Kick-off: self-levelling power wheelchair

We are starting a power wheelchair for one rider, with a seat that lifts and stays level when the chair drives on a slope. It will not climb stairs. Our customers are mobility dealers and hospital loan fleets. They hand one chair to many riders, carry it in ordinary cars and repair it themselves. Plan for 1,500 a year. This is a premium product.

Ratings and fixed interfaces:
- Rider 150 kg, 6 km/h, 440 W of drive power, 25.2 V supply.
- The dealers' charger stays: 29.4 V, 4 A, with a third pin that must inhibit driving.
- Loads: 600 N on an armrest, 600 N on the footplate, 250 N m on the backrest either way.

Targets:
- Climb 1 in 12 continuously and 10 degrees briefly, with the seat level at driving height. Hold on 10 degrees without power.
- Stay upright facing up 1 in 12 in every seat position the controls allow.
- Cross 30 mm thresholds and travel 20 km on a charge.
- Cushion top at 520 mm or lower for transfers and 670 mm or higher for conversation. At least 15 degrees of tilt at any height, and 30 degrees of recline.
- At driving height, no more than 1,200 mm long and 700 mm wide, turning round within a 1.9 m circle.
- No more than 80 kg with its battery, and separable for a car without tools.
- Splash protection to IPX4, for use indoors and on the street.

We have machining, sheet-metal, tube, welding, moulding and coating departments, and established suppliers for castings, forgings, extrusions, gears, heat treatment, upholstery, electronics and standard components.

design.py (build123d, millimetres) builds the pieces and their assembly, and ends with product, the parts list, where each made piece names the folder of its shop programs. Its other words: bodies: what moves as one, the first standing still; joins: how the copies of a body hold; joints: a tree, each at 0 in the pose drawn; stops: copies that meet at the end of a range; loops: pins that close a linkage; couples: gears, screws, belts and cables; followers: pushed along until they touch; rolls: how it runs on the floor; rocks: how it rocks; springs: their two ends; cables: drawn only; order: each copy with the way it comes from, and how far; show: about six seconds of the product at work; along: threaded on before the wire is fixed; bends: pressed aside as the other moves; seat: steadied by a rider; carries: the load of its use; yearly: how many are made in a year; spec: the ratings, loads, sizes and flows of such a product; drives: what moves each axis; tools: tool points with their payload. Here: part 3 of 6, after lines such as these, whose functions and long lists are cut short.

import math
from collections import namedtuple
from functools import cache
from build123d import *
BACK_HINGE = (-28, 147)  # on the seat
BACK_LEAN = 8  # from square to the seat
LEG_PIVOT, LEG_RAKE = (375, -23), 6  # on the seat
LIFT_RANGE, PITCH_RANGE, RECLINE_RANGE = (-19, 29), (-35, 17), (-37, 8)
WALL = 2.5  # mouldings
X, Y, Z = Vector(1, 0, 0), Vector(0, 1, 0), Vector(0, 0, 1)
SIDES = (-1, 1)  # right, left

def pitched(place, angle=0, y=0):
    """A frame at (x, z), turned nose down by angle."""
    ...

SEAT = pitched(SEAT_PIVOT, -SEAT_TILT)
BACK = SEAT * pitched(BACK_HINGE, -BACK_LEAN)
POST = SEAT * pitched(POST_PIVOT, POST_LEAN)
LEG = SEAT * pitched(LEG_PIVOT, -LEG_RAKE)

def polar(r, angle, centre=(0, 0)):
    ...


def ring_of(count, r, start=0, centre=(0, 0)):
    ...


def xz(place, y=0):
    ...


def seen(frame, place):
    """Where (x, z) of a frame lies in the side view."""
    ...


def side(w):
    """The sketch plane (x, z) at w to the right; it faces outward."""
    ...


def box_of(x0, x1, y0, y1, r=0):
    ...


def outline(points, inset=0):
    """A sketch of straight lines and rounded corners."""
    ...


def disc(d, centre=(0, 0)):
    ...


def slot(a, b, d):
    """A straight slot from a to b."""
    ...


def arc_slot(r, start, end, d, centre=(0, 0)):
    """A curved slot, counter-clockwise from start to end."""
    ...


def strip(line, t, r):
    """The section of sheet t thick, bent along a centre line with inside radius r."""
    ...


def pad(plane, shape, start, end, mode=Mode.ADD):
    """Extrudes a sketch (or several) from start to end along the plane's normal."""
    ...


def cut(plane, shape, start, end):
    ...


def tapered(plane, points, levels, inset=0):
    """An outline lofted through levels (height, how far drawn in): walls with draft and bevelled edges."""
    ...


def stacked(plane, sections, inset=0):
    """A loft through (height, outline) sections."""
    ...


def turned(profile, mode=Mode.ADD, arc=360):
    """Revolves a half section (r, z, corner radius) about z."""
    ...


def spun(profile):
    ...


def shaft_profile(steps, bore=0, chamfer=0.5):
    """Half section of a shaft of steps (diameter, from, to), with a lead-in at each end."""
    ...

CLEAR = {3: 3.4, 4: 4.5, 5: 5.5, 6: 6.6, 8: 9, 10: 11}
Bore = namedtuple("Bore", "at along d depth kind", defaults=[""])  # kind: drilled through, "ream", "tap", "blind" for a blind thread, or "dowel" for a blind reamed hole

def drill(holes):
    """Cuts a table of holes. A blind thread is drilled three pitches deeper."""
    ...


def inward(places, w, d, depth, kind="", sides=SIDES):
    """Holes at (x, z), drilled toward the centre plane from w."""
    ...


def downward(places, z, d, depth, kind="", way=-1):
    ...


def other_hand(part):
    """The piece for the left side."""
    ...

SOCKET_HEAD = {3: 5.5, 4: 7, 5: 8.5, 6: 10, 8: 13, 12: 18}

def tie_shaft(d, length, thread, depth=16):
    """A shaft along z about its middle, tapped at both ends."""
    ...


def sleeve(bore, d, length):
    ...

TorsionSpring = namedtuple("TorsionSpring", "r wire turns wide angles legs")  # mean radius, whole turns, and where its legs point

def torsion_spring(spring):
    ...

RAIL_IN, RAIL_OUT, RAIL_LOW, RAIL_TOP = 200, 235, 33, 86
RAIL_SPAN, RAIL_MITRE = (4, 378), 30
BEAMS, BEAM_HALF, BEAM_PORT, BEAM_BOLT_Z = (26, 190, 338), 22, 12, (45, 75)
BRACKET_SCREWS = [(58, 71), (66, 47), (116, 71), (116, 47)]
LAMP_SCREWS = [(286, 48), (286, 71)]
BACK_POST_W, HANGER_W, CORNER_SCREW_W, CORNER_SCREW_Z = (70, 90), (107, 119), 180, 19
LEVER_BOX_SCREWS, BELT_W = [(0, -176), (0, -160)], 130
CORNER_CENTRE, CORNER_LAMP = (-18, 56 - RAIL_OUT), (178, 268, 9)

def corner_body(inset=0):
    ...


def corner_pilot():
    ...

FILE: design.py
def corner_window(half, reach=40):
    start, end, _ = CORNER_LAMP
    return Pos(*CORNER_CENTRE) * Rot(0, 0, start + 2) * Solid.revolve(Plane.XZ * outline(box_of(reach, 58, -half, half)), end - start - 2, Axis.Z)


@cache
def make_tail_corner_right():
    """The upper half at the right, and turned over the lower half at the left; z = 0 is the seam."""
    with BuildPart() as p:
        add(corner_body())
        add(corner_body(WALL), mode=Mode.SUBTRACT)
        add(tapered(Plane.XY, box_of(-8, 10, -CORNER_SCREW_W - 3.1, 3.1 - CORNER_SCREW_W, 1), [(CORNER_SCREW_Z - 3.2, 0.15), (25, 0)]))
        add(corner_window(CORNER_LAMP[2]), mode=Mode.SUBTRACT)
        cut(side(0), [(RAIL_SPAN[0] - 0.3, -1), (RAIL_SPAN[0], 27), (70, 27), (70, -1)], 150, 240)
        add(corner_pilot(), mode=Mode.SUBTRACT)
    return p.part


@cache
def make_tail_corner_left():
    return other_hand(make_tail_corner_right())


@cache
def make_corner_lamp():
    with BuildPart() as p:
        add(corner_window(CORNER_LAMP[2], 44))
        add(corner_window(0.6, 57), mode=Mode.SUBTRACT)
    return p.part


HEADLAMP = (311, 280, 54)  # tail x, w, z


@cache
def make_headlamp():
    """Finned LED spot with its foot; along x from its tail, and the foot toward +y."""
    reach = HEADLAMP[1] - RAIL_OUT
    with BuildPart() as p:
        add(Plane.YZ * spun([(0, 0), (12, 0, 6), (25, 22, 40), (27, 52), (27, 63, 1), (21, 63), (21, 61), (0, 61)]))
        add([Rot(a, 0, 0) * Solid.make_box(52, 3, 14, Plane((-1, -1.5, 17))) for a in range(11, 360, 22)[:16]], mode=Mode.SUBTRACT)
        pad(Plane.XY, [(4, 0), (14, 0), (-2, reach), (-14, reach)], -5, 5)
        pad(side(0), box_of(-32, -4, -12, 24, 3), -reach, 3 - reach)
        cut(side(0), [disc(CLEAR[5], (x - HEADLAMP[0], z - HEADLAMP[2])) for x, z in LAMP_SCREWS], -reach, 3 - reach)
    return p.part


@cache
def make_headlamp_left():
    return other_hand(make_headlamp())


RECLINE_PIVOT, RECLINE_PUSH, RECLINE_W = (190, -4), 15, (201, 209)


@cache
def make_lever_case():
    """Holds the pivot, the stop pin and the end of the Bowden cable."""
    (x, z), (inner, outer) = RECLINE_PIVOT, RECLINE_W
    with BuildPart() as p:
        pad(Plane.XY, box_of(143, 206, -215, -186, 2), -26, RAIL_LOW)
        pad(Plane.XY, box_of(178, 202, -190, -152, 3), RAIL_LOW - 3, RAIL_LOW)
        cut(Plane.XY, [disc(CLEAR[4], (BEAMS[1] + a, y)) for a, y in LEVER_BOX_SCREWS], 20, 40)
        cut(side(0), outline(box_of(x - 18, 207, z - 17, z + 17)) - [disc(6, RECLINE_PIVOT), disc(3, (x - 11, z))], inner - 0.2, outer + 0.2)
        cut(Plane.YZ, disc(5.4, (-(inner + outer) / 2, z + 14)), 143, x)
    return p.part


@cache
def make_recline_lever():
    """Pressed down, it pulls the cable by 4 mm and frees the gas spring."""
    with BuildPart() as p:
        with BuildLine() as way:
            FilletPolyline((203, -205, -4), (219, -205, -4), (222, -252, -9), (266, -256, -12), radius=8)
        sweep(Plane(way.line @ 0, z_dir=way.line % 0) * disc(7.8), way.line)
        add(Plane((262, -255.6, -11.7), z_dir=(44, -4, -3)) * spun([(0, 0), (7, 0), (11, 52, 3), (0, 52)]))
        pad(side(0), disc(31, RECLINE_PIVOT) - [disc(6.05, RECLINE_PIVOT), arc_slot(11, 180, 180 + RECLINE_PUSH, 3, RECLINE_PIVOT)], *RECLINE_W)
    return p.part


@cache
def make_seat_plug():
    """Keyed, latching circular plug and socket, with a clip that holds it under the beam."""
    with BuildPart() as p:
        add(Plane((0, 0, -14), z_dir=X) * spun(shaft_profile([(10, -36, -24), (18, -24, -6), (22, -6, 6), (18, 6, 24), (10, 24, 36)])))
        pad(Plane.XY, box_of(-20, -8, -9, 9, 2), -8, 0)
    return p.part


# ---------------------------------------------------------------- back base, folding link and buckle
BACK_POST_TOP = 160
BACK_POST = [(RAIL_SPAN[0], 36), (RAIL_SPAN[0], 84), (-45, 84, 8), (-43, 131, 8), (-16, 135, 11), (-16, BACK_POST_TOP, 11), (-55, BACK_POST_TOP, 12), (-68, 142, 14), (-73, 36, 4)]
SWITCH_X, SWITCH_SCREWS, SWITCH_FOOT, BACK_MAGNET = -33.5, [(-42, s * 4.5) for s in SIDES], 3, (-3, 23)  # the magnet's place is on the back
LATCH_BAR, FOLD_BAR, FOLD_THROW = (-56, 74), polar(24, 200, BACK_HINGE), 57
GAS_FOOT, BUCKLE_PIVOT, BUCKLE_STOP = (-109, 122), (-76, 74), (-84, 104)
LINK_W = (36, 41)
FOLD_LINK = [(-21.95, 197, 3), (-15, 197, 3), (-15, 114, 8), (-44, 102, 10), (-62, 86, 4), (-62, 63, 3), (-86, 63, 8), (-94, 108, 6), (-120, 110, 11), (-120, 134, 11), (-84, 130, 6), (-66, 160, 10), (-28, 160, 6), (-21.95, 178, 20)]  # its leg bears on the latch bar, and its finger stops the yoke
BUCKLE = [(-104, 48), (-104, 88), (-67, 88, 3), (-63, 67.95, 5), (-49.95, 67.95, 5), (-49.95, 78, 0.5), (-33, 62, 3), (-33, 48, 6)]
BUCKLE_SPRING = TorsionSpring(6.5, 1.2, 5, 8, (143.6, 127.3), (33, 33))  # one leg bears on the buckle, the other on the stop bar
BACK_SHAFT, POST_BAR, LINK_BAR, EYE_BAR = (11.95, 2 * BACK_POST_W[1], 6), (11.95, 2 * BACK_POST_W[1], 6, 12), (10, 2 * LINK_W[0], 6), (12, 2 * LINK_W[0], 6)
LINK_SPACER, EYE_SPACER = (12.2, 17, 21), (12.2, 17, LINK_W[0] - 7.2)
BACK_POST_HOLES = [*inward([BACK_HINGE, LATCH_BAR, FOLD_BAR], 10, 12, 20, "ream", (1,)), *[Bore(Vector(RAIL_SPAN[0], 0, z), -X, 8, 20, "blind") for z in BEAM_BOLT_Z],
                   *downward(SWITCH_SCREWS, BACK_POST_TOP, 3, 6, "blind")]


@cache
def make_back_post(holes=True):
    with BuildPart() as p:
        pad(side(0), BACK_POST, -10, 10)
        drill(BACK_POST_HOLES if holes else [])
    return p.part


@cache
def make_back_switch():
    """Across the right back post; the reed lies under its top and points at the magnet, which holds it closed until the back is reclined 12 degrees, or folded"""
    inner, outer = BACK_POST_W
    with BuildPart() as p:
        pad(side(0), box_of(SWITCH_X - 3.25, SWITCH_X + 3.25, BACK_POST_TOP, BACK_POST_TOP + 12, 1.5), inner + 0.5, inner + 24.5)
        pad(Plane.XY, box_of(SWITCH_X - 13, SWITCH_X + 1, 1 - outer, -inner - 1, 2), BACK_POST_TOP, BACK_POST_TOP + SWITCH_FOOT)
        cut(Plane.XY, [disc(CLEAR[3], (x, y - (inner + outer) / 2)) for x, y in SWITCH_SCREWS], BACK_POST_TOP, BACK_POST_TOP + SWITCH_FOOT)
    return p.part


@cache
def make_back_magnet():
    with BuildPart() as p:
        pad(side(0), disc(6, BACK_MAGNET), *HINGE_PLATE_W)
    return p.part


@cache
def make_back_shaft():
    return tie_shaft(*BACK_SHAFT)


@cache
def make_post_bar():
    return tie_shaft(*POST_BAR)


@cache
def make_link_bar():
    return tie_shaft(*LINK_BAR)


@cache
def make_eye_bar():
    return tie_shaft(*EYE_BAR)


@cache
def make_link_spacer():
    return sleeve(*LINK_SPACER)


@cache
def make_eye_spacer():
    return sleeve(*EYE_SPACER)


@cache
def make_fold_link():
    with BuildPart() as p:
        pad(side(0), FOLD_LINK, 0, LINK_W[1] - LINK_W[0])
        cut(side(0), [disc(12.25, BACK_HINGE), arc_slot(24, 198, 199.7 + FOLD_THROW, 12.25, BACK_HINGE), *[disc(CLEAR[6], c) for c in (GAS_FOOT, BUCKLE_PIVOT, BUCKLE_STOP)]], 0, 5)
    return p.part


@cache
def make_buckle():
    """Its spring lifts the hooks in front of the latch bar; their noses cam under it as the back is raised."""
    w, (rear, low), (_, top) = LINK_W[0] - 2, *BUCKLE[:2]
    with BuildPart() as p:
        pad(Plane.XY, strip([(-32, -w), (rear + 1.5, -w), (rear + 1.5, w), (-32, w)], 3, 3), low, top)
        pad(side(0), BUCKLE, -40, 40, Mode.INTERSECT)
        cut(side(0), disc(10.25, BUCKLE_PIVOT), -40, 40)
        cut(Plane.YZ, box_of(-7, 7, top - 4, top + 4, 1.5), rear, rear + 3)  # seats the spring's leg
    return p.part


@cache
def make_buckle_spring():
    return torsion_spring(BUCKLE_SPRING)


# ---------------------------------------------------------------- backrest, in its own frame about the back hinge
HOOP_X, HOOP_W, HOOP_D, HOOP_WALL, HOOP_R, HOOP_SEAM = -2, 157, 22, 1.5, 45, 330
RUNG_D, RUNGS, LOW_RUNG, YOKE_W, YOKE_Z = 16, (362, 298), 100, 100, (45, 160)
GAS_EYE = (-22, 276)
SHELL_X, SHELL_T, SHELL_R, SHELL_Z = 13, 2, 25, (54, 448)
SHELL_SCREWS = [(s * 116, z) for s in SIDES for z in (199, 325)]
SHELL_LINE = [(175, -214), (60, -205), (SHELL_X, -160), (SHELL_X, 160), (60, 205), (175, 214)]


def both_sides(half):
    return half + [(x, -y, z) for x, y, z in half[::-1]]


PUSH_BAR = both_sides([(HOOP_X, -HOOP_W, HOOP_SEAM), (HOOP_X, -HOOP_W, 484), (-166, -140, 531)])
LOWER_HOOP = both_sides([(HOOP_X, -HOOP_W, HOOP_SEAM), (HOOP_X, -HOOP_W, 108), (-120, -134, 56)])
YOKE = both_sides([(HOOP_X, HOOP_D / 2 - HOOP_W - 4, YOKE_Z[1]), (HOOP_X, -YOKE_W, YOKE_Z[1]), (HOOP_X, -YOKE_W, YOKE_Z[0])])
YOKE_R = 24
VENT_AT = Vector(PUSH_BAR[1]) + (Vector(PUSH_BAR[2]) - Vector(PUSH_BAR[1])).normalized() * 48
PUSH_BAR_HOLES = inward([(VENT_AT.X, VENT_AT.Z)], HOOP_D / 2 + 0.3 - VENT_AT.Y, 4, HOOP_D + 0.6)
HOOP_HOLES = inward([(HOOP_X, z) for z in (248, 314)], HOOP_W + HOOP_D / 2, 3, 3)


def bent_tube(points, d, wall, r):
    with BuildPart() as p:
        with BuildLine() as way:
            FilletPolyline(*points, radius=r)
        sweep(Plane(Vector(points[0]), z_dir=Vector(points[1]) - Vector(points[0])) * (disc(d) - disc(d - 2 * wall)), way.line)
    return p.part


def copes(w, d, z):
    """Saddles for two upright tubes."""
    return downward([(HOOP_X, s * w) for s in SIDES], z + 10, d, 20, "cope")


@cache
def make_push_bar():
    with BuildPart() as p:
        add(bent_tube(PUSH_BAR, HOOP_D, HOOP_WALL, HOOP_R))
        drill(PUSH_BAR_HOLES)
    return p.part


@cache
def make_lower_hoop():
    with BuildPart() as p:
        add(bent_tube(LOWER_HOOP, HOOP_D, HOOP_WALL, HOOP_R))
        drill(HOOP_HOLES)
    return p.part


@cache
def make_back_yoke():
    with BuildPart() as p:
        add(bent_tube(YOKE, RUNG_D, 2, YOKE_R))
        drill(copes(HOOP_W, HOOP_D, YOKE_Z[1]))
    return p.part


def rung(w, d):
    """A cross tube with a saddle at each end, along y."""
    with BuildPart() as p:
        pad(side(0), disc(RUNG_D, (HOOP_X, 0)) - disc(RUNG_D - 4, (HOOP_X, 0)), d / 2 - w - 4, w + 4 - d / 2)
        drill(copes(w, d, 0))
    return p.part


@cache
def make_back_rung():
    return rung(HOOP_W, HOOP_D)


@cache
def make_low_rung():
    return rung(YOKE_W, RUNG_D)


HINGE_PLATE_W = (63, 69)


@cache
def make_hinge_plate():
    with BuildPart() as p:
        pad(side(0), [(-13, -13, 12), (13, -13, 12), (11, 26, 6), (HOOP_X, 34), (HOOP_X, 113), (-22, 111, 10), (-22, 36, 20), (-15.7, 19, 8), (-15.7, 2, 10)], 0, 6)
        cut(side(0), [disc(12.2), disc(6.2, BACK_MAGNET), *[disc(RUNG_D + 0.1, (HOOP_X, z)) for z in (YOKE_Z[0], LOW_RUNG)]], 0, 6)
    return p.part


@cache
def make_spring_lug():
    with BuildPart() as p:
        pad(side(0), [(HOOP_X, 376), (-19, 374, 9), (-19, 300, 20), (-36, 282, 10), (-28, 262, 10), (HOOP_X, 274, 4)], 0, 4)
        cut(side(0), [disc(CLEAR[6], GAS_EYE), *[disc(RUNG_D + 0.1, (HOOP_X, z)) for z in RUNGS]], 0, 4)
    return p.part


@cache
def make_back_strap():
    with BuildPart() as p:
        pad(Plane.YZ, slot((0, 0), (0, 282), 14), -2, 0)
    return p.part


@cache
def make_shell_strip():
    with BuildPart() as p:
        pad(Plane.YZ, box_of(-10, 10, 150, 374, 4), HOOP_X + RUNG_D / 2, SHELL_X - SHELL_T / 2)
        cut(Plane.YZ, [disc(CLEAR[6], (0, z)) for z in (199, 224, 249, 274, 325)], 0, 20)
    return p.part


def shell_flange(k):
    """The sketch plane of a flange at the right: along it from its bend, and up."""
    a, b = Vector(*SHELL_LINE[k]), Vector(*SHELL_LINE[k - 1])
    return Plane(a, x_dir=b - a, z_dir=(b - a).cross(Z))


@cache
def make_back_shell():
    lo, hi = SHELL_Z
    with BuildPart() as half:
        pad(Plane.XY, strip([*SHELL_LINE[:3], (SHELL_X, 0)], SHELL_T, SHELL_R), lo, hi)
        cut(shell_flange(2), [(12, hi), (50, 402, 16), (50, 290, 16), (53, 280), (200, 280), (200, hi + 5), (12, hi + 5)], -90, 90)
        cut(shell_flange(1), [[(12, 280), (50, 240, 30), (108, 208, 20), (108, 108, 20), (12, lo), (12, lo - 5), (130, lo - 5), (130, 285), (12, 285)]], -6, 6)
        cut(shell_flange(1), slot((80, 130), (80, 185), 22), -6, 6)
        cut(shell_flange(2), [disc(7, (38, z)) for z in range(300, 386, 17)] + [disc(5, (20, z)) for z in (82, 112)], -6, 6)
    with BuildPart() as p:
        add([half.part, half.part.mirror(Plane.XZ)])
        cut(Plane.YZ, [disc(CLEAR[6], c) for c in SHELL_SCREWS] + [disc(5, (y, z)) for y in (-29, 0, 29) for z in (412, 434)], 5, 20)
    return p.part


DOUBLER_HALF = [(104, 150, 6), (104, 372, 3), (90, 372, 8), (60, 384, 12)]


@cache
def make_shell_doubler():
    """The raised field of the shell is a plate of its own, since a brake can't emboss it"""
    rear = SHELL_X - SHELL_T / 2
    with BuildPart() as p:
        pad(Plane.YZ, DOUBLER_HALF + [(-y, z, r) for y, z, r in DOUBLER_HALF[::-1]], rear - 1.5, rear)
    return p.part

# z, half width, the wing's tip, the face in the middle
CUSHION_ROWS = [(30, 170, 58, 50), (48, 198, 92, 70), (76, 214, 160, 78), (112, 221, 200, 80), (148, 222, 212, 79), (182, 222, 214, 76), (212, 221, 202, 73), (243, 217, 166, 70), (272, 210, 128, 68),
                (304, 203, 107, 66), (342, 199, 99, 64), (380, 195, 93, 62), (412, 189, 85, 60), (438, 179, 75, 57), (456, 163, 64, 51), (467, 136, 46, 37)]


@cache
def make_back_cushion():
    wires = []
    for z, w, tip, face in CUSHION_ROWS:
        round_tip = min(22, 0.25 * tip)
        half = [(0, -w + 14, 4), (tip, -w - 2, round_tip), (tip + 2, 46 - w, round_tip), (face, 90 - w, 50)]
        wires.append((Plane.XY.offset(z) * outline(half + [(x, -y, r) for x, y, r in half[::-1]])).outer_wire())
    inside = [(x + 1.2, y * 0.995, SHELL_R) for x, y in SHELL_LINE[1:5]]
    with BuildPart() as p:
        add(Solid.make_loft(wires))
        cut(Plane.XY, [(-20, -260), (108, -260), (108, -207.5), *inside, (108, 207.5), (108, 260), (-20, 260)], 0, 500)
        cut(Plane.XY, [[(100, s * 206.5), (172, s * 212), (172, s * 215.5), (100, s * 210)] for s in SIDES], 60, 250)
        cut(Plane.YZ, [disc(16, c) for c in SHELL_SCREWS], 10, 19)
        cut(side(0), box_of(0, 28, -20, SHELL_Z[0], 6), -46, 46)  # room for the links
        for s in SIDES:  # the two straps that it hangs by
            pad(side(0), [(SHELL_X - 0.5, SHELL_Z[1] + 0.5), (SHELL_X - 0.5, 468.5, 3), (38, 468.5, 6), (52.5, 456), (40, SHELL_Z[1] + 0.5)], s * 9, s * 31)
    return p.part


GAS_LENGTH = math.dist(GAS_FOOT, seen(SEAT.inverse() * BACK, GAS_EYE))


def gas_length(lean):
    return math.dist(GAS_FOOT, seen(pitched(BACK_HINGE, lean - BACK_LEAN), GAS_EYE))


@cache
def make_gas_cylinder():
    """Along z from its eye."""
    short, long = (GAS_LENGTH - gas_length(a) for a in RECLINE_RANGE)
    with BuildPart() as p:
        pad(side(0), slot((0, 0), (0, 22), 20), -7, 7)
        turned([(0, 22), (14, 22, 3), (14, 205, 2), (5.05, 205), (5.05, 180 - long), (11.05, 180 - long), (11.05, 170 - short), (0, 170 - short)])
        cut(side(0), disc(12.1), -7, 7)
    return p.part


GAS_TOGGLE, TOGGLE_THROW = (-2, GAS_LENGTH - 13), 10


@cache
def make_gas_rod():
    """Piston, rod and release head."""
    with BuildPart() as p:
        turned([(0, 170), (11, 170), (11, 180), (5, 180), (5, GAS_LENGTH - 30), (0, GAS_LENGTH - 30)])
        pad(side(0), box_of(-10, 10, GAS_LENGTH - 36, GAS_LENGTH + 10, 6), -7, 7)
        pad(side(0), box_of(8, 17, GAS_LENGTH - 32, GAS_LENGTH - 27), -4, 4)
        pad(Plane.XY, disc(9, (20, 0)) - disc(5.4, (20, 0)), GAS_LENGTH - 42, GAS_LENGTH - 27)
        cut(side(0), outline(box_of(-6, 11, GAS_LENGTH - 22, GAS_LENGTH - 9)) - disc(3, GAS_TOGGLE), -3.1, 3.1)
        cut(side(0), disc(12.1, (0, GAS_LENGTH)), -7, 7)
    return p.part


@cache
def make_gas_toggle():
    """The cable draws it onto the valve pin in the rod."""
    with BuildPart() as p:
        pad(side(0), slot(GAS_TOGGLE, (23, GAS_TOGGLE[1]), 6.5) - disc(3.05, GAS_TOGGLE), -3, 3)
    return p.part


# ---------------------------------------------------------------- armrests; a post's pieces lie about y = 0, with the outside toward -y
SLIDE_HALF, POST_WALL, POST_BRACKET_T, POST_GAP = 6, 4, 8, 5
POST_HALF, POST_DEEP, POST_SPAN = SLIDE_HALF + 0.2 + POST_WALL, 24, (-60, 222)
POST_W = RAIL_OUT + POST_BRACKET_T + POST_GAP + POST_HALF
POST_SECTION, POST_VOID = box_of(-POST_DEEP, POST_DEEP, -POST_HALF, POST_HALF, 3), box_of(2 - POST_DEEP, POST_DEEP - 2, POST_WALL - POST_HALF, POST_HALF - POST_WALL, 0.5)
ARM_LIFT, ARM_SWING, DETENT_PULL, DETENT_T = 60, 90, 5, 4.5
PAWL_PIVOT, PAWL_GUIDE, PAWL_THROW, POST_CATCH = (-10, 50), (6, 50), 45, (-22.4, 16.1)
BUTTON_Z, BUTTON_SCREWS, SLIDE_STOP = 152, (134, 170), (12, 150)
HEAD_SCREWS = [(x, 230) for x in (-14, 0, 14)]
POST_SLOT, POST_SEAM = (7, 208, 4, 1), (POST_DEEP + 3, 32, 1.2, 0.4)
PAD = SEAT * pitched((165, 299), 2)
HEAD_BOLTS = (-18, 10)
POST_STUD, PAWL_PIN = [(11.96, 0.5, POST_BRACKET_T), (24, POST_BRACKET_T, POST_BRACKET_T + POST_GAP), (15.95, POST_BRACKET_T + POST_GAP, 33.6)], [(11, -1.2, 0), (8.05, 0, 23.8)]
POST_HOLES = [*inward([(0, 0)], POST_HALF, 16, 2 * POST_HALF, "ream", (1,)), *inward([PAWL_PIVOT, PAWL_GUIDE], POST_HALF, 8, 2 * POST_HALF, "ream", (1,)), *inward([(0, BUTTON_Z)], POST_HALF, 5.2, POST_WALL, sides=(-1,)),
              *inward([(0, z) for z in BUTTON_SCREWS], POST_HALF, 3, POST_WALL, "tap", (-1,)), *inward([SLIDE_STOP], POST_HALF, 4, POST_WALL, "tap", (1,))]


def on_post(x, z):
    return seen(POST.inverse() * SEAT, (x, z))


POST_BRACKET = [(-38, -64, 6), (20, -64, 10), (*on_post(126, 35), 10), (*on_post(126, 81), 8), (*on_post(56, 92), 10), (-38, 4, 20)]
POST_BRACKET_HOLES = [*inward([(0, 0)], POST_BRACKET_T / 2, 12, POST_BRACKET_T, "ream", (1,)), *inward([POST_CATCH], POST_BRACKET_T / 2, 8, POST_BRACKET_T, "ream", (1,))]
POST_STOP = box_of(-12, 12, POST_SPAN[0], -POST_DEEP)


@cache
def make_post_bracket():
    with BuildPart() as p:
        pad(side(0), POST_BRACKET, -POST_BRACKET_T / 2, POST_BRACKET_T / 2)
        cut(side(0), [disc(CLEAR[6], on_post(*c)) for c in BRACKET_SCREWS], -POST_BRACKET_T, POST_BRACKET_T)
        drill(POST_BRACKET_HOLES)
    return p.part


@cache
def make_post_stop():
    """The post's tail bears on its face, and the post, swung back, on its upper edge."""
    with BuildPart() as p:
        pad(Plane.YZ, POST_STOP, -POST_DEEP - POST_BRACKET_T, -POST_DEEP)
    return p.part


@cache
def make_post_stud():
    with BuildPart() as p:
        turned(shaft_profile(POST_STUD))
        drill([Bore(Z * POST_STUD[-1][2], -Z, 8, 16, "blind")])
    return p.part


@cache
def make_arm_post_right():
    with BuildPart() as p:
        pad(Plane.XY, outline(POST_SECTION) - outline(POST_VOID), *POST_SPAN)
        for half, z, wide, deep in (POST_SLOT, POST_SEAM):
            cut(side(0), slot((-half, z), (half, z), wide), POST_HALF - deep, POST_HALF)
        drill(POST_HOLES)
    return p.part


@cache
def make_arm_post_left():
    return other_hand(make_arm_post_right())


def on_pad(x, z=0):
    return seen(POST.inverse() * PAD, (x, z))


SLIDE_HOLES = [*inward(HEAD_SCREWS, SLIDE_HALF, 4, 2 * SLIDE_HALF, "tap", (1,)), *inward([(0, BUTTON_Z - 15 * k) for k in range(5)], SLIDE_HALF, 5.2, 2 * SLIDE_HALF, sides=(1,)),
               *[Bore(xz(on_pad(x)), xz(on_pad(x, -1)) - xz(on_pad(x)), 6, 14, "blind") for x in HEAD_BOLTS]]
ARM_SLIDE = [(-21.6, 72, 3), (21.6, 72, 3), (21.6, POST_SPAN[1]), (24, POST_SPAN[1]), (24, 250, 16), (*on_pad(44, -5), 2), on_pad(44), on_pad(-36), (-24, 236, 6), (-24, POST_SPAN[1]), (-21.6, POST_SPAN[1])]
SLIDE_SLOT = ((SLIDE_STOP[0], SLIDE_STOP[1] - 0.18), (SLIDE_STOP[0], SLIDE_STOP[1] - ARM_LIFT + 0.18), 4.4)


@cache
def make_arm_slide(holes=True):
    with BuildPart() as p:
        pad(side(0), ARM_SLIDE, -SLIDE_HALF, SLIDE_HALF)
        if holes:
            cut(side(0), slot(*SLIDE_SLOT), -8, 8)
            drill(SLIDE_HOLES)
    return p.part


@cache
def make_lead_clip():
    """Its bent tongue carries the controller's lead; either armrest takes the controller."""
    with BuildPart() as p:
        pad(Plane.YZ, strip([(-1, 224), (-1, 238), (-12, 249)], 2, 2), -22, 22)
        pad(side(0), [(-22, 224, 2), (22, 224, 2), (22, 235, 2), (6, 235), (6, 252), (-6, 252), (-6, 235), (-22, 235, 2)], 0, 14, Mode.INTERSECT)
        cut(side(0), [disc(CLEAR[4], c) for c in HEAD_SCREWS], 0, 2)
    return p.part


@cache
def make_detent_plate():
    """y = 0 lies on the post."""
    with BuildPart() as p:
        pad(side(0), slot((0, BUTTON_SCREWS[0]), (0, BUTTON_SCREWS[1]), 17), 0, DETENT_T)
        cut(side(0), [disc(CLEAR[3], (0, z)) for z in BUTTON_SCREWS] + [disc(3.6, (0, BUTTON_Z))], 0, DETENT_T)
        cut(side(0), disc(5.1, (0, BUTTON_Z)), 0, DETENT_PULL - 2)
    return p.part


@cache
def make_detent_button():
    with BuildPart() as p:
        pad(side(0), slot((0, BUTTON_Z - 7), (0, BUTTON_Z + 7), 10), DETENT_T, DETENT_T + 4)
        pad(side(0), disc(3.5, (0, BUTTON_Z)), -2, DETENT_T)
        pad(side(0), disc(5, (0, BUTTON_Z)), -8, -2)
    return p.part


PAWL = [(-67, 43, 2), (-67, 53, 2), (-24, 53, 10), (-3, 71.5, 5), (12.7, 64, 8), (12.7, 43.3, 6.6), (-4, 42, 4), (-19.3, 19.35, 0.5), (-26, 21.8, 1), (-22, 43, 3)]


@cache
def make_arm_pawl():
    """A strut that butts on the bracket's pin, so that the post can't swing back."""
    with BuildPart() as p:
        pad(side(0), PAWL, -1.5, 1.5)
        cut(side(0), [disc(8.3, PAWL_PIVOT), arc_slot(16, 0.45, PAWL_THROW - 0.45, 8.3, PAWL_PIVOT)], -2, 2)
    return p.part


@cache
def make_pawl_pin():
    with BuildPart() as p:
        turned(shaft_profile(PAWL_PIN, chamfer=0.3))
    return p.part


@cache
def make_pawl_grip():
    with BuildPart() as p:
        add(tapered(Plane.YZ, box_of(-4, 4, 39.5, 56.5, 3.5), [(-73, 1.5), (-70, 0.4), (-66, 0), (-40, -0.5)]))
        pad(side(0), slot((-63.5, 48), (-30, 48), 18.2), -5, 5, Mode.INTERSECT)
        add(tapered(Plane.YZ, box_of(-1.5, 1.5, 43, 53), [(-68, 0), (-40, -0.26)]), mode=Mode.SUBTRACT)
    return p.part


PAD_PLAN, TRAY_TOP, SPINE_T = box_of(-125, 183, -28, 28, 12), 21, 8
TRAY_ROWS = [(0, box_of(-92, 177, -22, 22, 9)), (4, box_of(-98, 180, -26, 26, 11)), (TRAY_TOP, PAD_PLAN)]
HANGER_SCREWS, HANGER_SEAT, HANGER_HALF, TRAY_SEAM = (117, 138), (108, 152), 10, -48  # the hanger bears on the spine, through the tray
PLUG_AT, PLUG_WAY, SOCKET_WALL = Vector(-108, 0, 10.3), Vector(-17, 0, -27).normalized(), 3.4
TRAY_HOLES = [Bore(PLUG_AT + PLUG_WAY * 2, -PLUG_WAY, 12.2, 8)]


def tray_body(inset=0):
    return stacked(Plane.XY, [(h + (inset, inset * 0.4, bool(inset))[k], [(x + 0.9 * inset * (x < 0 and k > 0), y, r) for x, y, r in s]) for k, (h, s) in enumerate(TRAY_ROWS)], inset)


@cache
def make_arm_tray(holes=True):
    with BuildPart() as p:
        add(tray_body())
        add(tray_body(WALL), mode=Mode.SUBTRACT)
        cut(Plane.XY, [disc(CLEAR[6], (x, 0)) for x in HEAD_BOLTS] + [outline(box_of(HANGER_SEAT[0], HANGER_SEAT[1], -HANGER_HALF, HANGER_HALF), -0.5), disc(10, (-50, 0))], -1, 4)
        add(Solid.make_box(0.8, 80, 30, Plane((TRAY_SEAM, -40, -1))).cut(tray_body(0.5)), mode=Mode.SUBTRACT)
        drill(TRAY_HOLES if holes else [])
    return p.part


@cache
def make_arm_spine():
    with BuildPart() as p:
        pad(Plane.XY, box_of(-40, 168, -15, 15, 5), WALL, WALL + SPINE_T)
        cut(Plane.XY, [disc(CLEAR[6], (x, 0)) for x in HEAD_BOLTS], 0, WALL + SPINE_T)
        drill(SPINE_HOLES)
    return p.part


SPINE_HOLES = downward([(x, 0) for x in HANGER_SCREWS], WALL + SPINE_T, 6, SPINE_T, "tap")


@cache
def make_arm_pad():
    """Its top falls away toward the tail."""
    (rear, _, r), (front, half, _) = PAD_PLAN[0], PAD_PLAN[2]
    rows = [(TRAY_TOP, 0, rear), (34, 0.5, rear + 0.5), (39, 1, -118), (45, 3, -62), (48, 7, -18), (49, 11, 10)]  # height, how far drawn in, tail
    with BuildPart() as p:
        add(stacked(Plane.XY, [(z, box_of(tail, front - inset, inset - half, half - inset, r - 0.8 * inset)) for z, inset, tail in rows]))
        add(tapered(Plane.XY, box_of(30, 160, -16, 16, 5), [(WALL + SPINE_T, 0.5), (TRAY_TOP, 0)]))  # bears on the spine
    return p.part


@cache
def make_controller_plug():
    with BuildPart() as p:
        turned([(0, -7), (6, -7), (6, 0), (9, 0), (9, 5), (7.5, 5), (7.5, 34), (5, 38), (3.5, 52), (0, 52)])
        pad(side(0), strip([(8, 3), (28, 6), (42, 15)], 1.6, 10), -0.8, 0.8)  # the dust cap on its tether
        pad(side(0), disc(15, (45, 17)), -3.5, 3.5)
    return p.part


# ---------------------------------------------------------------- hand controller, level, from the lower rear edge of its case
CONTROL = Location((452, -268, 722))
CONTROL_SIDE, CONTROL_HALF = [(0, 37, 3), (3, 0, 6), (130, 0, 40), (162, 26, 30), (206, 94, 3), (189, 100, 3), (127, 37, 12)], 41
STICK_X, STICK_SCREWS, CASE_SCREWS = 30, (20, 42), [(55.5, 12), (130, 14), (184, 80)]
SCREEN = Plane((158, 0, 68.5), x_dir=(62, 0, 63), z_dir=(-63, 0, 62))
SWIVEL, SWIVEL_D, SWIVEL_THROW = (-61, -POST_W - CONTROL.position.Y), 24, 100  # under the pad's nose
SWIVEL_SQUARE, SWIVEL_KEY, SWIVEL_TOP = 10, (4, 13.8), 13  # a square in the hanger and a key in the bar clock the swivel, so that the stick points ahead at home
BAR_SKEW = 3
BAR, BAR_PLAN, BAR_T, BAR_SCREWS = Pos(*SWIVEL) * Rot(0, 0, -BAR_SKEW), [(-17, -16, 15), (161, -16, 12), (161, 16, 12), (-17, 16, 15)], 20, [(40, -5), (140, -5)]
SEAM_GAPS = [box_of(STICK_X - 15, STICK_X + 15, 30, 40), box_of(15, 47, -1, 4), box_of(85, 95, 30, 40), box_of(-1, 8, 11, 23)]  # elsewhere a lip laps the shells' seam
CONTROL_BOARD, CONTROL_SOCKET = (64, 120, 38, 16), (69, -14)  # from, to, half width, height


def control_body(inset=0):
    return tapered(side(0), CONTROL_SIDE, [(-bool(inset), 0), (CONTROL_HALF - 6 - inset / 2, 0.7), (CONTROL_HALF - inset, 4.5)], inset)


def control_seam():
    """Along the side of the case."""
    return Solid.extrude(side(CONTROL_HALF - 0.4) * strip([(-1, 20), (144, 20), (201, 96)], 0.8, 40), -Y)


def control_half(pilot):
    a, b, half, z = CONTROL_BOARD
    with BuildPart() as p:
        add(control_body())
        add(control_body(WALL).cut(*[Solid.make_cone(4.6, 5.1, 45, Plane(xz(c, 2), z_dir=-Y)) for c in CASE_SCREWS]), mode=Mode.SUBTRACT)
        if pilot:
            pad(side(0), list((outline(CONTROL_SIDE, 1.4) - outline(CONTROL_SIDE, WALL) - [outline(gap) for gap in SEAM_GAPS]).faces()), -2, 0)
        else:
            cut(side(0), outline(CONTROL_SIDE, 1.25) - outline(CONTROL_SIDE, 3.5), 0, 2.2)
        add(tapered(side(0), [(195, 97), (197.4, 96.2), (201, 101.5, 0.5), (198.8, 102.5, 0.5)], [(0, 0), (10, 0.1)]))  # the tab above the display
        add(tapered(side(0), box_of(a - 1.8, b + 1.8, z - 1.8, z + 3.4, 1), [(half - 2, 0.1), (CONTROL_HALF - 2, 0)]))  # the board's groove
        cut(side(0), box_of(a - 0.1, b + 0.1, z - 0.1, z + 1.7), 0, half + 0.1)
        add(control_seam(), mode=Mode.SUBTRACT)
        cut(Plane.XY, disc(28, (STICK_X, 0)), 30, 40)
        cut(Plane.XY, [disc(CLEAR[5], (x, 0)) for x in STICK_SCREWS], -1, 4)
        cut(Plane.XY, disc(8, (90, 0)), 30, 40)
        cut(Plane.YZ, disc(7, (0, 17)), -1, 6)
        cut(SCREEN, [(-26.5, 3), (26.5, 3), (26.5, 0), (26, -24), (-26, -24), (-26.5, 0)], -5, 1)
        mouth = [(1.35, 0), (1.47, 12), (3.4, 12)] if pilot else [(1.9, 0), (1.9, 3), (3.4, 3)]
        add([Plane(xz(c), z_dir=-Y) * spun([(0, 0), *mouth, (3.8, 42), (0, 42)]) for c in CASE_SCREWS], mode=Mode.SUBTRACT)
    return p.part


@cache
def make_controller_shell_right():
    return control_half(False)


@cache
def make_controller_shell_left():
    return other_hand(control_half(True))


@cache
def make_controller_board():
    a, b, half, z = CONTROL_BOARD
    with BuildPart() as p:
        pad(Plane.XY, box_of(a, b, -half, half, 2), 0, 1.6)
    return p.part


@cache
def make_joystick():
    bellows = [q for z in (41, 49, 57) for q in ((13, z), (20 - (z - 41) / 6, z + 4))]
    with BuildPart() as p:
        pad(Plane.XY, box_of(-15.5, 15.5, -19, 19, 4), WALL + 0.4, 33.5)
        turned([(0, 33), (13.9, 33), (13.9, 37), (18, 37), (18, 40), *bellows, (11, 65), (11, 68), (21, 68), (21, 70), (9, 79, 8), (7.5, 106, 6), (0, 106)])
        cut(Plane.XY, [disc(5, (x - STICK_X, 0)) for x in STICK_SCREWS], 0, 16)
    return p.part


@cache
def make_display():
    with BuildPart() as p:
        pad(Plane.XY, box_of(-32, 32, -29, 29, 3), 0, 1)
        pad(Plane.XY, box_of(-25.5, 25.5, -23.5, 23.5), -5, 0)
    return p.part


@cache
def make_keypad():
    with BuildPart() as p:
        pad(Plane.XY, box_of(62, 118, -29, 29, 4), 37, 37.8)
        pad(Plane.XY, [disc(13, (x, y)) for x in (76, 104) for y in (-18, 0, 18)], 37, 39.5)
    return p.part


@cache
def make_bend_relief():
    """Along z from the outside of the wall."""
    with BuildPart() as p:
        turned([(3.3, -4), (4.6, -4), (4.6, -2.7), (3.5, -2.7), (3.5, 0.3), (4.6, 0.3), (2.8, 12), (2, 12), (2, 2)])
    return p.part


CONTROL_BAR_HOLES = [*downward([tuple((BAR.inverse() * Pos(x, 0)).position)[:2] for x in STICK_SCREWS], 0, CLEAR[5], BAR_T), *downward([(0, 0)], 0, SWIVEL_D, BAR_T, "ream"),
                     *inward(BAR_SCREWS, BAR_PLAN[2][1], 3, 7, "blind", (-1,))]


@cache
def make_controller_bar(holes=True):
    """About its swivel."""
    with BuildPart() as p:
        pad(Plane.XY, BAR_PLAN, -BAR_T, 0)
        if holes:
            drill(CONTROL_BAR_HOLES)
            cut(Plane.XY, box_of(0, SWIVEL_KEY[1], -SWIVEL_KEY[0] / 2, SWIVEL_KEY[0] / 2), -BAR_T, 0)
    return p.part


@cache
def make_swivel_stud():
    """Its collar stands between bar and hanger"""
    with BuildPart() as p:
        turned([(0, -BAR_T), (9.5, -BAR_T), (9.5, 2.95 - BAR_T), (7.5, 2.95 - BAR_T), (7.5, -1.95), (10, -1.95), (10, 0.5), (0, 0.5)])
        half = SWIVEL_SQUARE / 2 - 0.01
        pad(Plane.XY, outline(box_of(-half, half, -half, half, 1)) - disc(6), 0.5, SWIVEL_TOP - 0.5)
        pad(Plane.XY, disc(3, (8.5, 0)), -12, -8)
        cut(Plane.XY, ring_of(6, 8 / math.sqrt(3)), -BAR_T, 6 - BAR_T)
    return p.part


@cache
def make_swivel_sleeve():
    """The bar rests on its flange"""
    with BuildPart() as p:
        turned([(9.6, -BAR_T - 1), (14.5, -BAR_T - 1), (14.5, -BAR_T), (SWIVEL_D / 2 + 0.02, -BAR_T), (SWIVEL_D / 2 + 0.02, 0), (10.1, 0), (10.1, -2), (7.52, -2), (7.52, 3 - BAR_T), (9.6, 3 - BAR_T)])
        pad(Plane.XY, box_of(11, SWIVEL_KEY[1] - 0.2, 0.01 - SWIVEL_KEY[0] / 2, SWIVEL_KEY[0] / 2 - 0.01), -BAR_T, 0)
        cut(Plane.XY, arc_slot(8.5, 0, SWIVEL_THROW, 3), -12.1, -7.9)
    return p.part


@cache
def make_thumb_screw():
    with BuildPart() as p:
        turned([(0, -32), (2.5, -32), (2.5, 0), (11, 0), (11, 2), (0, 2)])
        pad(side(0), box_of(-7, 7, 1, 15, 4), -1.5, 1.5)
    return p.part


def under_pad(x, z=0):
    return seen(CONTROL.inverse() * PAD, (x, z))


HANGER_T = 11  # 300 N on the keypad give 135 MPa at the front screw
CONTROL_HANGER = [*[under_pad(x, WALL) for x in HANGER_SEAT], (under_pad(HANGER_SEAT[1])[0], SWIVEL_TOP, 3), (under_pad(178)[0], SWIVEL_TOP, 1), (under_pad(178)[0], 0.5, 1), (SWIVEL[0] - 14, 0.5, 2),
                  (*under_pad(146, -HANGER_T), 2), (*under_pad(HANGER_SEAT[0], -HANGER_T), 2)]
CONTROL_HANGER_HOLES = [*downward([SWIVEL], 0.5, SWIVEL_SQUARE, SWIVEL_TOP - 0.5, way=1), *[Bore(xz(under_pad(x, WALL), SWIVEL[1]), xz(under_pad(x, -1)) - xz(under_pad(x)), CLEAR[6], HANGER_T + WALL) for x in HANGER_SCREWS]]
HANGER_SQUARE = [polar(SWIVEL_SQUARE / math.sqrt(2), 45 + 90 * k - BAR_SKEW) for k in range(4)]


@cache
def make_controller_hanger(holes=True):
    with BuildPart() as p:
        pad(side(-SWIVEL[1]), CONTROL_HANGER, -HANGER_HALF, HANGER_HALF)
        if holes:
            drill(CONTROL_HANGER_HOLES[1:])
            cut(Plane.XY, Pos(*SWIVEL) * outline(HANGER_SQUARE), 0.5, SWIVEL_TOP)
    return p.part


# ---------------------------------------------------------------- legrest, z up its tubes from the pivot
LEG_W, LEG_X, LEG_TUBE, LEG_SPAN, LEG_SWING, LEG_TRAVEL = 138, 18, 25, (-228, 39), 50, (-80, 80)
FOOT_TRAVEL = 113  # the second stage runs upward, in slots: the two lock from 313 to 506 under the cushion's top, and the longest clears the floor by 63 with the seat level; the shins slide further out only to bare the second stage's buttons
SHIN_TUBE, SHIN_SPAN, FOOT_HINGE, FOOT_DROP, FOOT_TILT = 20.5, (-333, -46), (43, -306), 12, 5
FOOT_BAR, FOOT_BAR_TOP, FOOT_BUTTON_Z, FOOT_DOWEL_Z, BUTTON_PUSH = 16, -170, -276, -325, 2.6
TONGUE, TONGUE_TOP = 8, -290
LEG_SCREW_Z, LEG_PIN_Z, LEG_RAIL_Z = -154, -200, (-212, -167)
HEEL_T, HEEL_ANGLE, HEEL_SEATS = 6, 150, (40, 54)  # the heel rests under a screw's head, and is free to swing away from it
LEG_STOPS = [polar(HEEL_SEATS[k % 2], HEEL_ANGLE + 10 * k) for k in range(4)]  # four places for that screw set the legrest from 0 to 30 degrees out
LEG_GRIP, LEG_PIN_W = 50, HANGER_W[0] + 47  # the pivot is a shoulder screw with a hand nut, so the legrest comes off without tools
BLOCK_SCREWS = [(LEG_X + s * 5, -39) for s in SIDES]
FOOT = LEG * pitched(FOOT_HINGE, FOOT_TILT)


def on_leg(place):
    return seen(SEAT.inverse() * LEG, place)


def along_heel(r, below):
    return polar(below, HEEL_ANGLE + 90, polar(r, HEEL_ANGLE))


# The hanger's tail bears under the middle beam, so that the legrest doesn't twist the front one
LEG_HANGER = [(BEAMS[2] + BEAM_HALF, 84), (388, 84, 4), (388, -36, 12), (322, -43, 12), (260, -8, 60), (176, 22, 3), (176, RAIL_LOW, 1), (BEAMS[2] + BEAM_HALF, RAIL_LOW)]
HANGER_WINDOW = [(266, 22, 4), (266, 2, 4), (308, -21, 4), (310, 22, 4)]
HANGER_HOLES = [*inward([LEG_PIVOT], 6, 10, 12, "ream", (1,)), *inward([on_leg(c) for c in LEG_STOPS], 6, 8, 12, "tap", (1,)), *[Bore(Vector(BEAMS[2] + BEAM_HALF, 0, z), X, 6, 18, "blind") for z in BEAM_BOLT_Z]]
LEG_CHEEK = [(31, -46, 3), (31, 20, 3), (-14, 20, 8), (-14, -12, 6), (-4, -46, 3)]
LEG_HEEL = [*LEG_CHEEK[:2], (14, 43, 5), (-3, 43), (-3, 37), polar(37, 125), along_heel(37, 3), (*along_heel(65, 3), 1), (*along_heel(65, 31), 8), (-42, -36, 30), LEG_CHEEK[-1]]
LEG_CHEEK_HOLES, LEG_HEEL_HOLES = (inward(BLOCK_SCREWS, t / 2, 4, t, "tap", (1,)) for t in (3, HEEL_T))  # in line with the tube's, after welding


@cache
def make_leg_hanger():
    with BuildPart() as p:
        pad(side(0), outline(LEG_HANGER) - outline(HANGER_WINDOW), -6, 6)
        drill(HANGER_HOLES)
    return p.part


@cache
def make_leg_cheek():
    with BuildPart() as p:
        pad(side(0), outline(LEG_CHEEK) - disc(10.2), -1.5, 1.5)
        drill(LEG_CHEEK_HOLES)
    return p.part


@cache
def make_leg_heel():
    """The inner cheek. Its horn meets the stop when the legrest is swung right out."""
    head = SOCKET_HEAD[8] + 0.1
    with BuildPart() as p:
        pad(side(0), LEG_HEEL, -HEEL_T / 2, HEEL_T / 2)
        cut(side(0), [disc(10.2), arc_slot(HEEL_SEATS[0], HEEL_ANGLE - LEG_SWING, HEEL_ANGLE, head), disc(head, polar(HEEL_SEATS[1], HEEL_ANGLE))], -HEEL_T, HEEL_T)
        drill(LEG_HEEL_HOLES)
    return p.part


@cache
def make_shoulder_screw():
    with BuildPart() as p:
        turned(shaft_profile([(8, -LEG_GRIP - 13, -LEG_GRIP), (9.96, -LEG_GRIP, 0), (16, 0, 7)]))
        cut(Plane.XY, ring_of(6, 5 / math.sqrt(3)), 3, 7)
    return p.part


@cache
def make_knurled_nut():
    with BuildPart() as p:
        turned([(4, 0), (13, 0, 1), (13, 7, 1), (8, 7), (8, 12), (4, 12)])
    return p.part


def square_tube(size, r, start, end):
    section = box_of(LEG_X - size / 2, LEG_X + size / 2, -size / 2, size / 2, r)
    return pad(Plane.XY, outline(section) - outline(section, 2), start, end)


LEG_TUBE_HOLES = [*inward(BLOCK_SCREWS, LEG_TUBE / 2, 4, 2, "tap"), *inward([(LEG_X, LEG_SCREW_Z)], LEG_TUBE / 2, 5.4, 2), Bore((LEG_X - LEG_TUBE / 2, 0, LEG_PIN_Z), X, 5.2, 2)]
LEG_SLOT = (LEG_SPAN[0] - 6, TONGUE_TOP + FOOT_TRAVEL - LEG_TRAVEL[0] + 1, TONGUE + 1)  # from, to, width
SHIN_TRACK = (SHIN_SPAN[0] - 6, TONGUE_TOP + FOOT_TRAVEL - 1.25, TONGUE + 0.4)  # its end stops the tongue
SHIN_SLOT = (LEG_SCREW_Z + LEG_TRAVEL[0] + 0.2, LEG_SCREW_Z + LEG_TRAVEL[1] - 0.2, 4.4)
SHIN_HOLES = [*inward([(LEG_X, FOOT_DOWEL_Z)], SHIN_TUBE / 2, 6, SHIN_TUBE, "ream", (1,)), *inward([(LEG_X, FOOT_BUTTON_Z + z) for z in (0, FOOT_TRAVEL)], SHIN_TUBE / 2, 9.3, 2, sides=(-1,)),
              *[Bore((LEG_X - SHIN_TUBE / 2, 0, LEG_PIN_Z + z), X, 5.2, 2) for z in range(LEG_TRAVEL[0], 1, 20)]]


def front_slot(start, end, wide):
    cut(Plane.YZ, slot((0, start), (0, end), wide), LEG_X, LEG_X + LEG_TUBE)


@cache
def make_leg_tube():
    with BuildPart() as p:
        square_tube(LEG_TUBE, 3, *LEG_SPAN)
        front_slot(*LEG_SLOT)
        drill(LEG_TUBE_HOLES)
    return p.part


@cache
def make_tube_plug():
    section, top = box_of(LEG_X - LEG_TUBE / 2, LEG_X + LEG_TUBE / 2, -LEG_TUBE / 2, LEG_TUBE / 2, 3), LEG_SPAN[1]
    with BuildPart() as p:
        pad(Plane.XY, outline(section, 1.97) - outline(section, 3.5), top - 4.5, top)
        add(tapered(Plane.XY, section, [(top, 0), (top + 1, 0), (top + 2, 1)]))
    return p.part


@cache
def make_shin_tube_right():
    with BuildPart() as p:
        square_tube(SHIN_TUBE, 2.5, *SHIN_SPAN)
        front_slot(*SHIN_TRACK)
        cut(side(0), slot((LEG_X, SHIN_SLOT[0]), (LEG_X, SHIN_SLOT[1]), SHIN_SLOT[2]), -SHIN_TUBE, 0)
        drill(SHIN_HOLES)
    return p.part


@cache
def make_shin_tube_left():
    return other_hand(make_shin_tube_right())


@cache
def make_shin_glide():
    """The legrest's lowest point: if a long legrest is lowered onto the floor, it slides forward and swings the legrest out."""
    half, foot = SHIN_TUBE / 2, SHIN_SPAN[0]
    section = box_of(LEG_X - half, LEG_X + half, -half, half, 2.5)
    with BuildPart() as p:
        pad(Plane.XY, outline(section, 1.97) - outline(section, 3.5), foot, foot + 4.5)
        add(tapered(Plane.XY, section, [(foot - 4, 4.5), (foot - 3, 1.8), (foot - 1, 0), (foot, 0)]))
    return p.part


def on_foot(x, z):
    return seen(LEG.inverse() * FOOT, (x, z))


PLATE_HALF, PLATE_T, TOE, TOE_ROOT, KNUCKLE = 156, 3.5, 42, 9, 9.5
TOE_TOP = -FOOT_DROP - PLATE_T
FOOT_BAR_X = (LEG_X - FOOT_BAR / 2, LEG_X + FOOT_BAR / 2)
FOOT_BAR_SIDE = [(FOOT_BAR_X[0], FOOT_BAR_TOP, 2), (FOOT_BAR_X[1], FOOT_BAR_TOP, 2), (FOOT_BAR_X[1], TONGUE_TOP), (32, TONGUE_TOP, 4), (*on_foot(KNUCKLE, KNUCKLE), 9), (*on_foot(KNUCKLE + 1, TOE_TOP), TOE_ROOT), (*on_foot(TOE, TOE_TOP), 1),
                 (*on_foot(TOE, TOE_TOP - 8), 4), (*on_foot(8, TOE_TOP - 20), 20), (34, -337, 8), (30, FOOT_DOWEL_Z + 3, 8), (FOOT_BAR_X[0], FOOT_DOWEL_Z + 3, 1)]
FOOT_BAR_HOLES = [*inward([FOOT_HINGE], TONGUE / 2, 10, TONGUE, "ream", (1,)), *inward([(LEG_X, FOOT_BUTTON_Z)], FOOT_BAR / 2, 12, FOOT_BAR, "ream", (1,))]


@cache
def make_foot_bar(milled=True):
    """The second stage: it slides in the shin, and the footplate rests on the toe of its tongue."""
    with BuildPart() as p:
        pad(side(0), FOOT_BAR_SIDE, -FOOT_BAR / 2, FOOT_BAR / 2)
        if milled:
            for s in SIDES:
                cut(side(0), box_of(FOOT_BAR_X[1], 100, -350, TONGUE_TOP + 10), s * TONGUE / 2, s * FOOT_BAR)
            drill(FOOT_BAR_HOLES)
    return p.part


@cache
def make_button_sleeve():
    """Spring button; z = 0 is its face"""
    with BuildPart() as p:
        turned([(0, -15), (6, -15), (6, 0), (4.55, 0), (4.55, -1.5), (5.25, -1.5), (5.25, -4.5 - BUTTON_PUSH), (0, -4.5 - BUTTON_PUSH)])
    return p.part


@cache
def make_foot_button():
    with BuildPart() as p:
        turned([(0, -4.5), (5.2, -4.5), (5.2, -1.5), (4.5, -1.5), (4.5, 2.2, 0.5), (0, 2.2)])
    return p.part


LEG_RAIL_SECTION, LEG_RAIL_VOID = box_of(LEG_X - 9, LEG_X + 9, *LEG_RAIL_Z, 4), box_of(LEG_X - 7, LEG_X + 5, LEG_RAIL_Z[0] + 2, LEG_RAIL_Z[1] - 4, 2)
LEG_SKID, SKID_SCREWS, SKID_HALF = [(LEG_X - 9, -150, 3), (-42, -122, 6), (-42, -165, 60), (-6, -236, 6), (LEG_X - 9, -236, 3)], (-200, -182), 10
SKID_HOLES = [Bore(Vector(LEG_X - 9, 0, z), -X, 5, 15, "blind") for z in SKID_SCREWS]
RAIL_END_SCREWS = [(LEG_X + 9, s * w, -197) for s in SIDES for w in (98, 114)]
LEG_RAIL_HOLES = [*downward([(LEG_X - 1, s * 12) for s in SIDES], LEG_RAIL_Z[1], 4, 4, "tap"), *[Bore(Vector(LEG_X + x, 0, z), -X, d, wall) for x, d, wall in ((9, 10, 4), (-7, CLEAR[5], 2)) for z in SKID_SCREWS],
                  *[Bore(Vector(c), -X, 4, 4, "tap") for c in RAIL_END_SCREWS]]
STRIKER_T = 1


@cache
def make_leg_rail():
    with BuildPart() as p:
        pad(side(0), outline(LEG_RAIL_SECTION) - outline(LEG_RAIL_VOID), LEG_TUBE / 2 - LEG_W, LEG_W - LEG_TUBE / 2)
        drill(LEG_RAIL_HOLES)
    return p.part


@cache
def make_leg_skid(holes=True):
    """As the seat comes down, it slides on the arm's nose and swings the legrest out over the front module."""
    with BuildPart() as p:
        pad(side(0), LEG_SKID, -SKID_HALF, SKID_HALF)
        drill(SKID_HOLES if holes else [])
    return p.part


@cache
def make_plate_catch():
    """Magnetic catch that keeps the folded footplate up."""
    top = LEG_RAIL_Z[1]
    with BuildPart() as p:
        add(tapered(Plane.XY, box_of(LEG_X - 9, FOOT_HINGE[0] + FOOT_DROP - STRIKER_T, -22, 22, 4), [(top, 0), (top + 13, 0), (top + 16, 4)]))
        cut(Plane.XY, [disc(CLEAR[4], (LEG_X - 1, s * 12)) for s in SIDES], top, top + 16)
        cut(Plane.XY, [disc(8.2, (LEG_X - 1, s * 12)) for s in SIDES], top + 4, top + 16)
    return p.part


@cache
def make_catch_striker():
    """Steel for the magnet, down the middle of the footplate"""
    with BuildPart() as p:
        pad(Plane.XY, box_of(30, 200, -12, 12, 4), -FOOT_DROP, STRIKER_T - FOOT_DROP)
    return p.part


PLUNGER_PULL, PLUNGER_REACH, PLUNGER_BOSS = 5, 15.5, (10, 18, 11.5)


@cache
def make_plunger_boss():
    with BuildPart() as p:
        turned(shaft_profile([(PLUNGER_BOSS[1], 0, PLUNGER_BOSS[2])], PLUNGER_BOSS[0], 0.3))
    return p.part


@cache
def make_plunger_body():
    """Spring-loaded index plunger: z = 0 is its shoulder, and the knob lies toward +z."""
    with BuildPart() as p:
        turned([(2.55, -PLUNGER_BOSS[2]), (5, -PLUNGER_BOSS[2]), (5, 0), (6.5, 0), (6.5, 16), (2.55, 16), (2.55, 7 + PLUNGER_PULL), (4.05, 7 + PLUNGER_PULL), (4.05, 4), (2.55, 4)])
    return p.part


@cache
def make_plunger_pin():
    with BuildPart() as p:
        turned([(0, -PLUNGER_REACH), (2.2, -PLUNGER_REACH), (2.5, 0.3 - PLUNGER_REACH), (2.5, 4), (4, 4), (4, 7), (2.5, 7), (2.5, 16.2), (7, 16.2), (9, 26, 2), (0, 26)])
    return p.part


FORK_IN, FORK_GAP, SKIRT_LOW = 120, (LEG_W - TONGUE / 2 - 0.6, LEG_W + TONGUE / 2 + 0.6), -FOOT_DROP - 14
FOOT_SHAFT = (9.95, PLATE_HALF - FORK_IN + 0.4, 6, 12)
FOOT_HALF = [(17, -26, 4), (-8, -28, 3), (-8, -PLATE_HALF, 2), (168, -PLATE_HALF, 10), (212, -112, 14)]  # the notch passes the catch
FOOT_PLAN = FOOT_HALF + [(x, -y, r) for x, y, r in FOOT_HALF[::-1]]
FOOT_LUG = [(-7.9, -FOOT_DROP), (-7.6, KNUCKLE, 7.5), (6, KNUCKLE, 9), (46, -FOOT_DROP)]
FOOT_FENCE = [(4, -FOOT_DROP), (5, 5, 2), (34, 3, 20), (52, 11, 12), (128, 9, 16), (160, -FOOT_DROP)]
FOOT_RIBS = [((48, -160), (48, 160)), *[((x - 160, s * 160), (x + 160, -s * 160)) for x in range(-14, 290, 95) for s in SIDES]]
FOOT_TREAD = [((x, 22), polar(min(118, 1.65 * (210 - x), 3.2 * (204 - x)), 72, (x, 22))) for x in range(26, 190, 13)]
FOOT_HOLES = [Bore(Vector(0, s * PLATE_HALF, 0), Y * -s, 10, PLATE_HALF - FORK_IN, "ream") for s in SIDES]

def foot_pockets():
    """The outlines between the ribs of the footplate's underside"""
    forks = [outline(box_of(-12, 50, s * (FORK_GAP[0] - 5.5), s * (PLATE_HALF + 4))) for s in SIDES]
    fields = outline([corner[:2] for corner in FOOT_PLAN], 4.2) - [slot(a, b, 4) for a, b in FOOT_RIBS] - forks
    return [[((edge @ 0).X, (edge @ 0).Y, 3) for edge in face.outer_wire().order_edges()] for face in fields.faces() if face.area > 150]
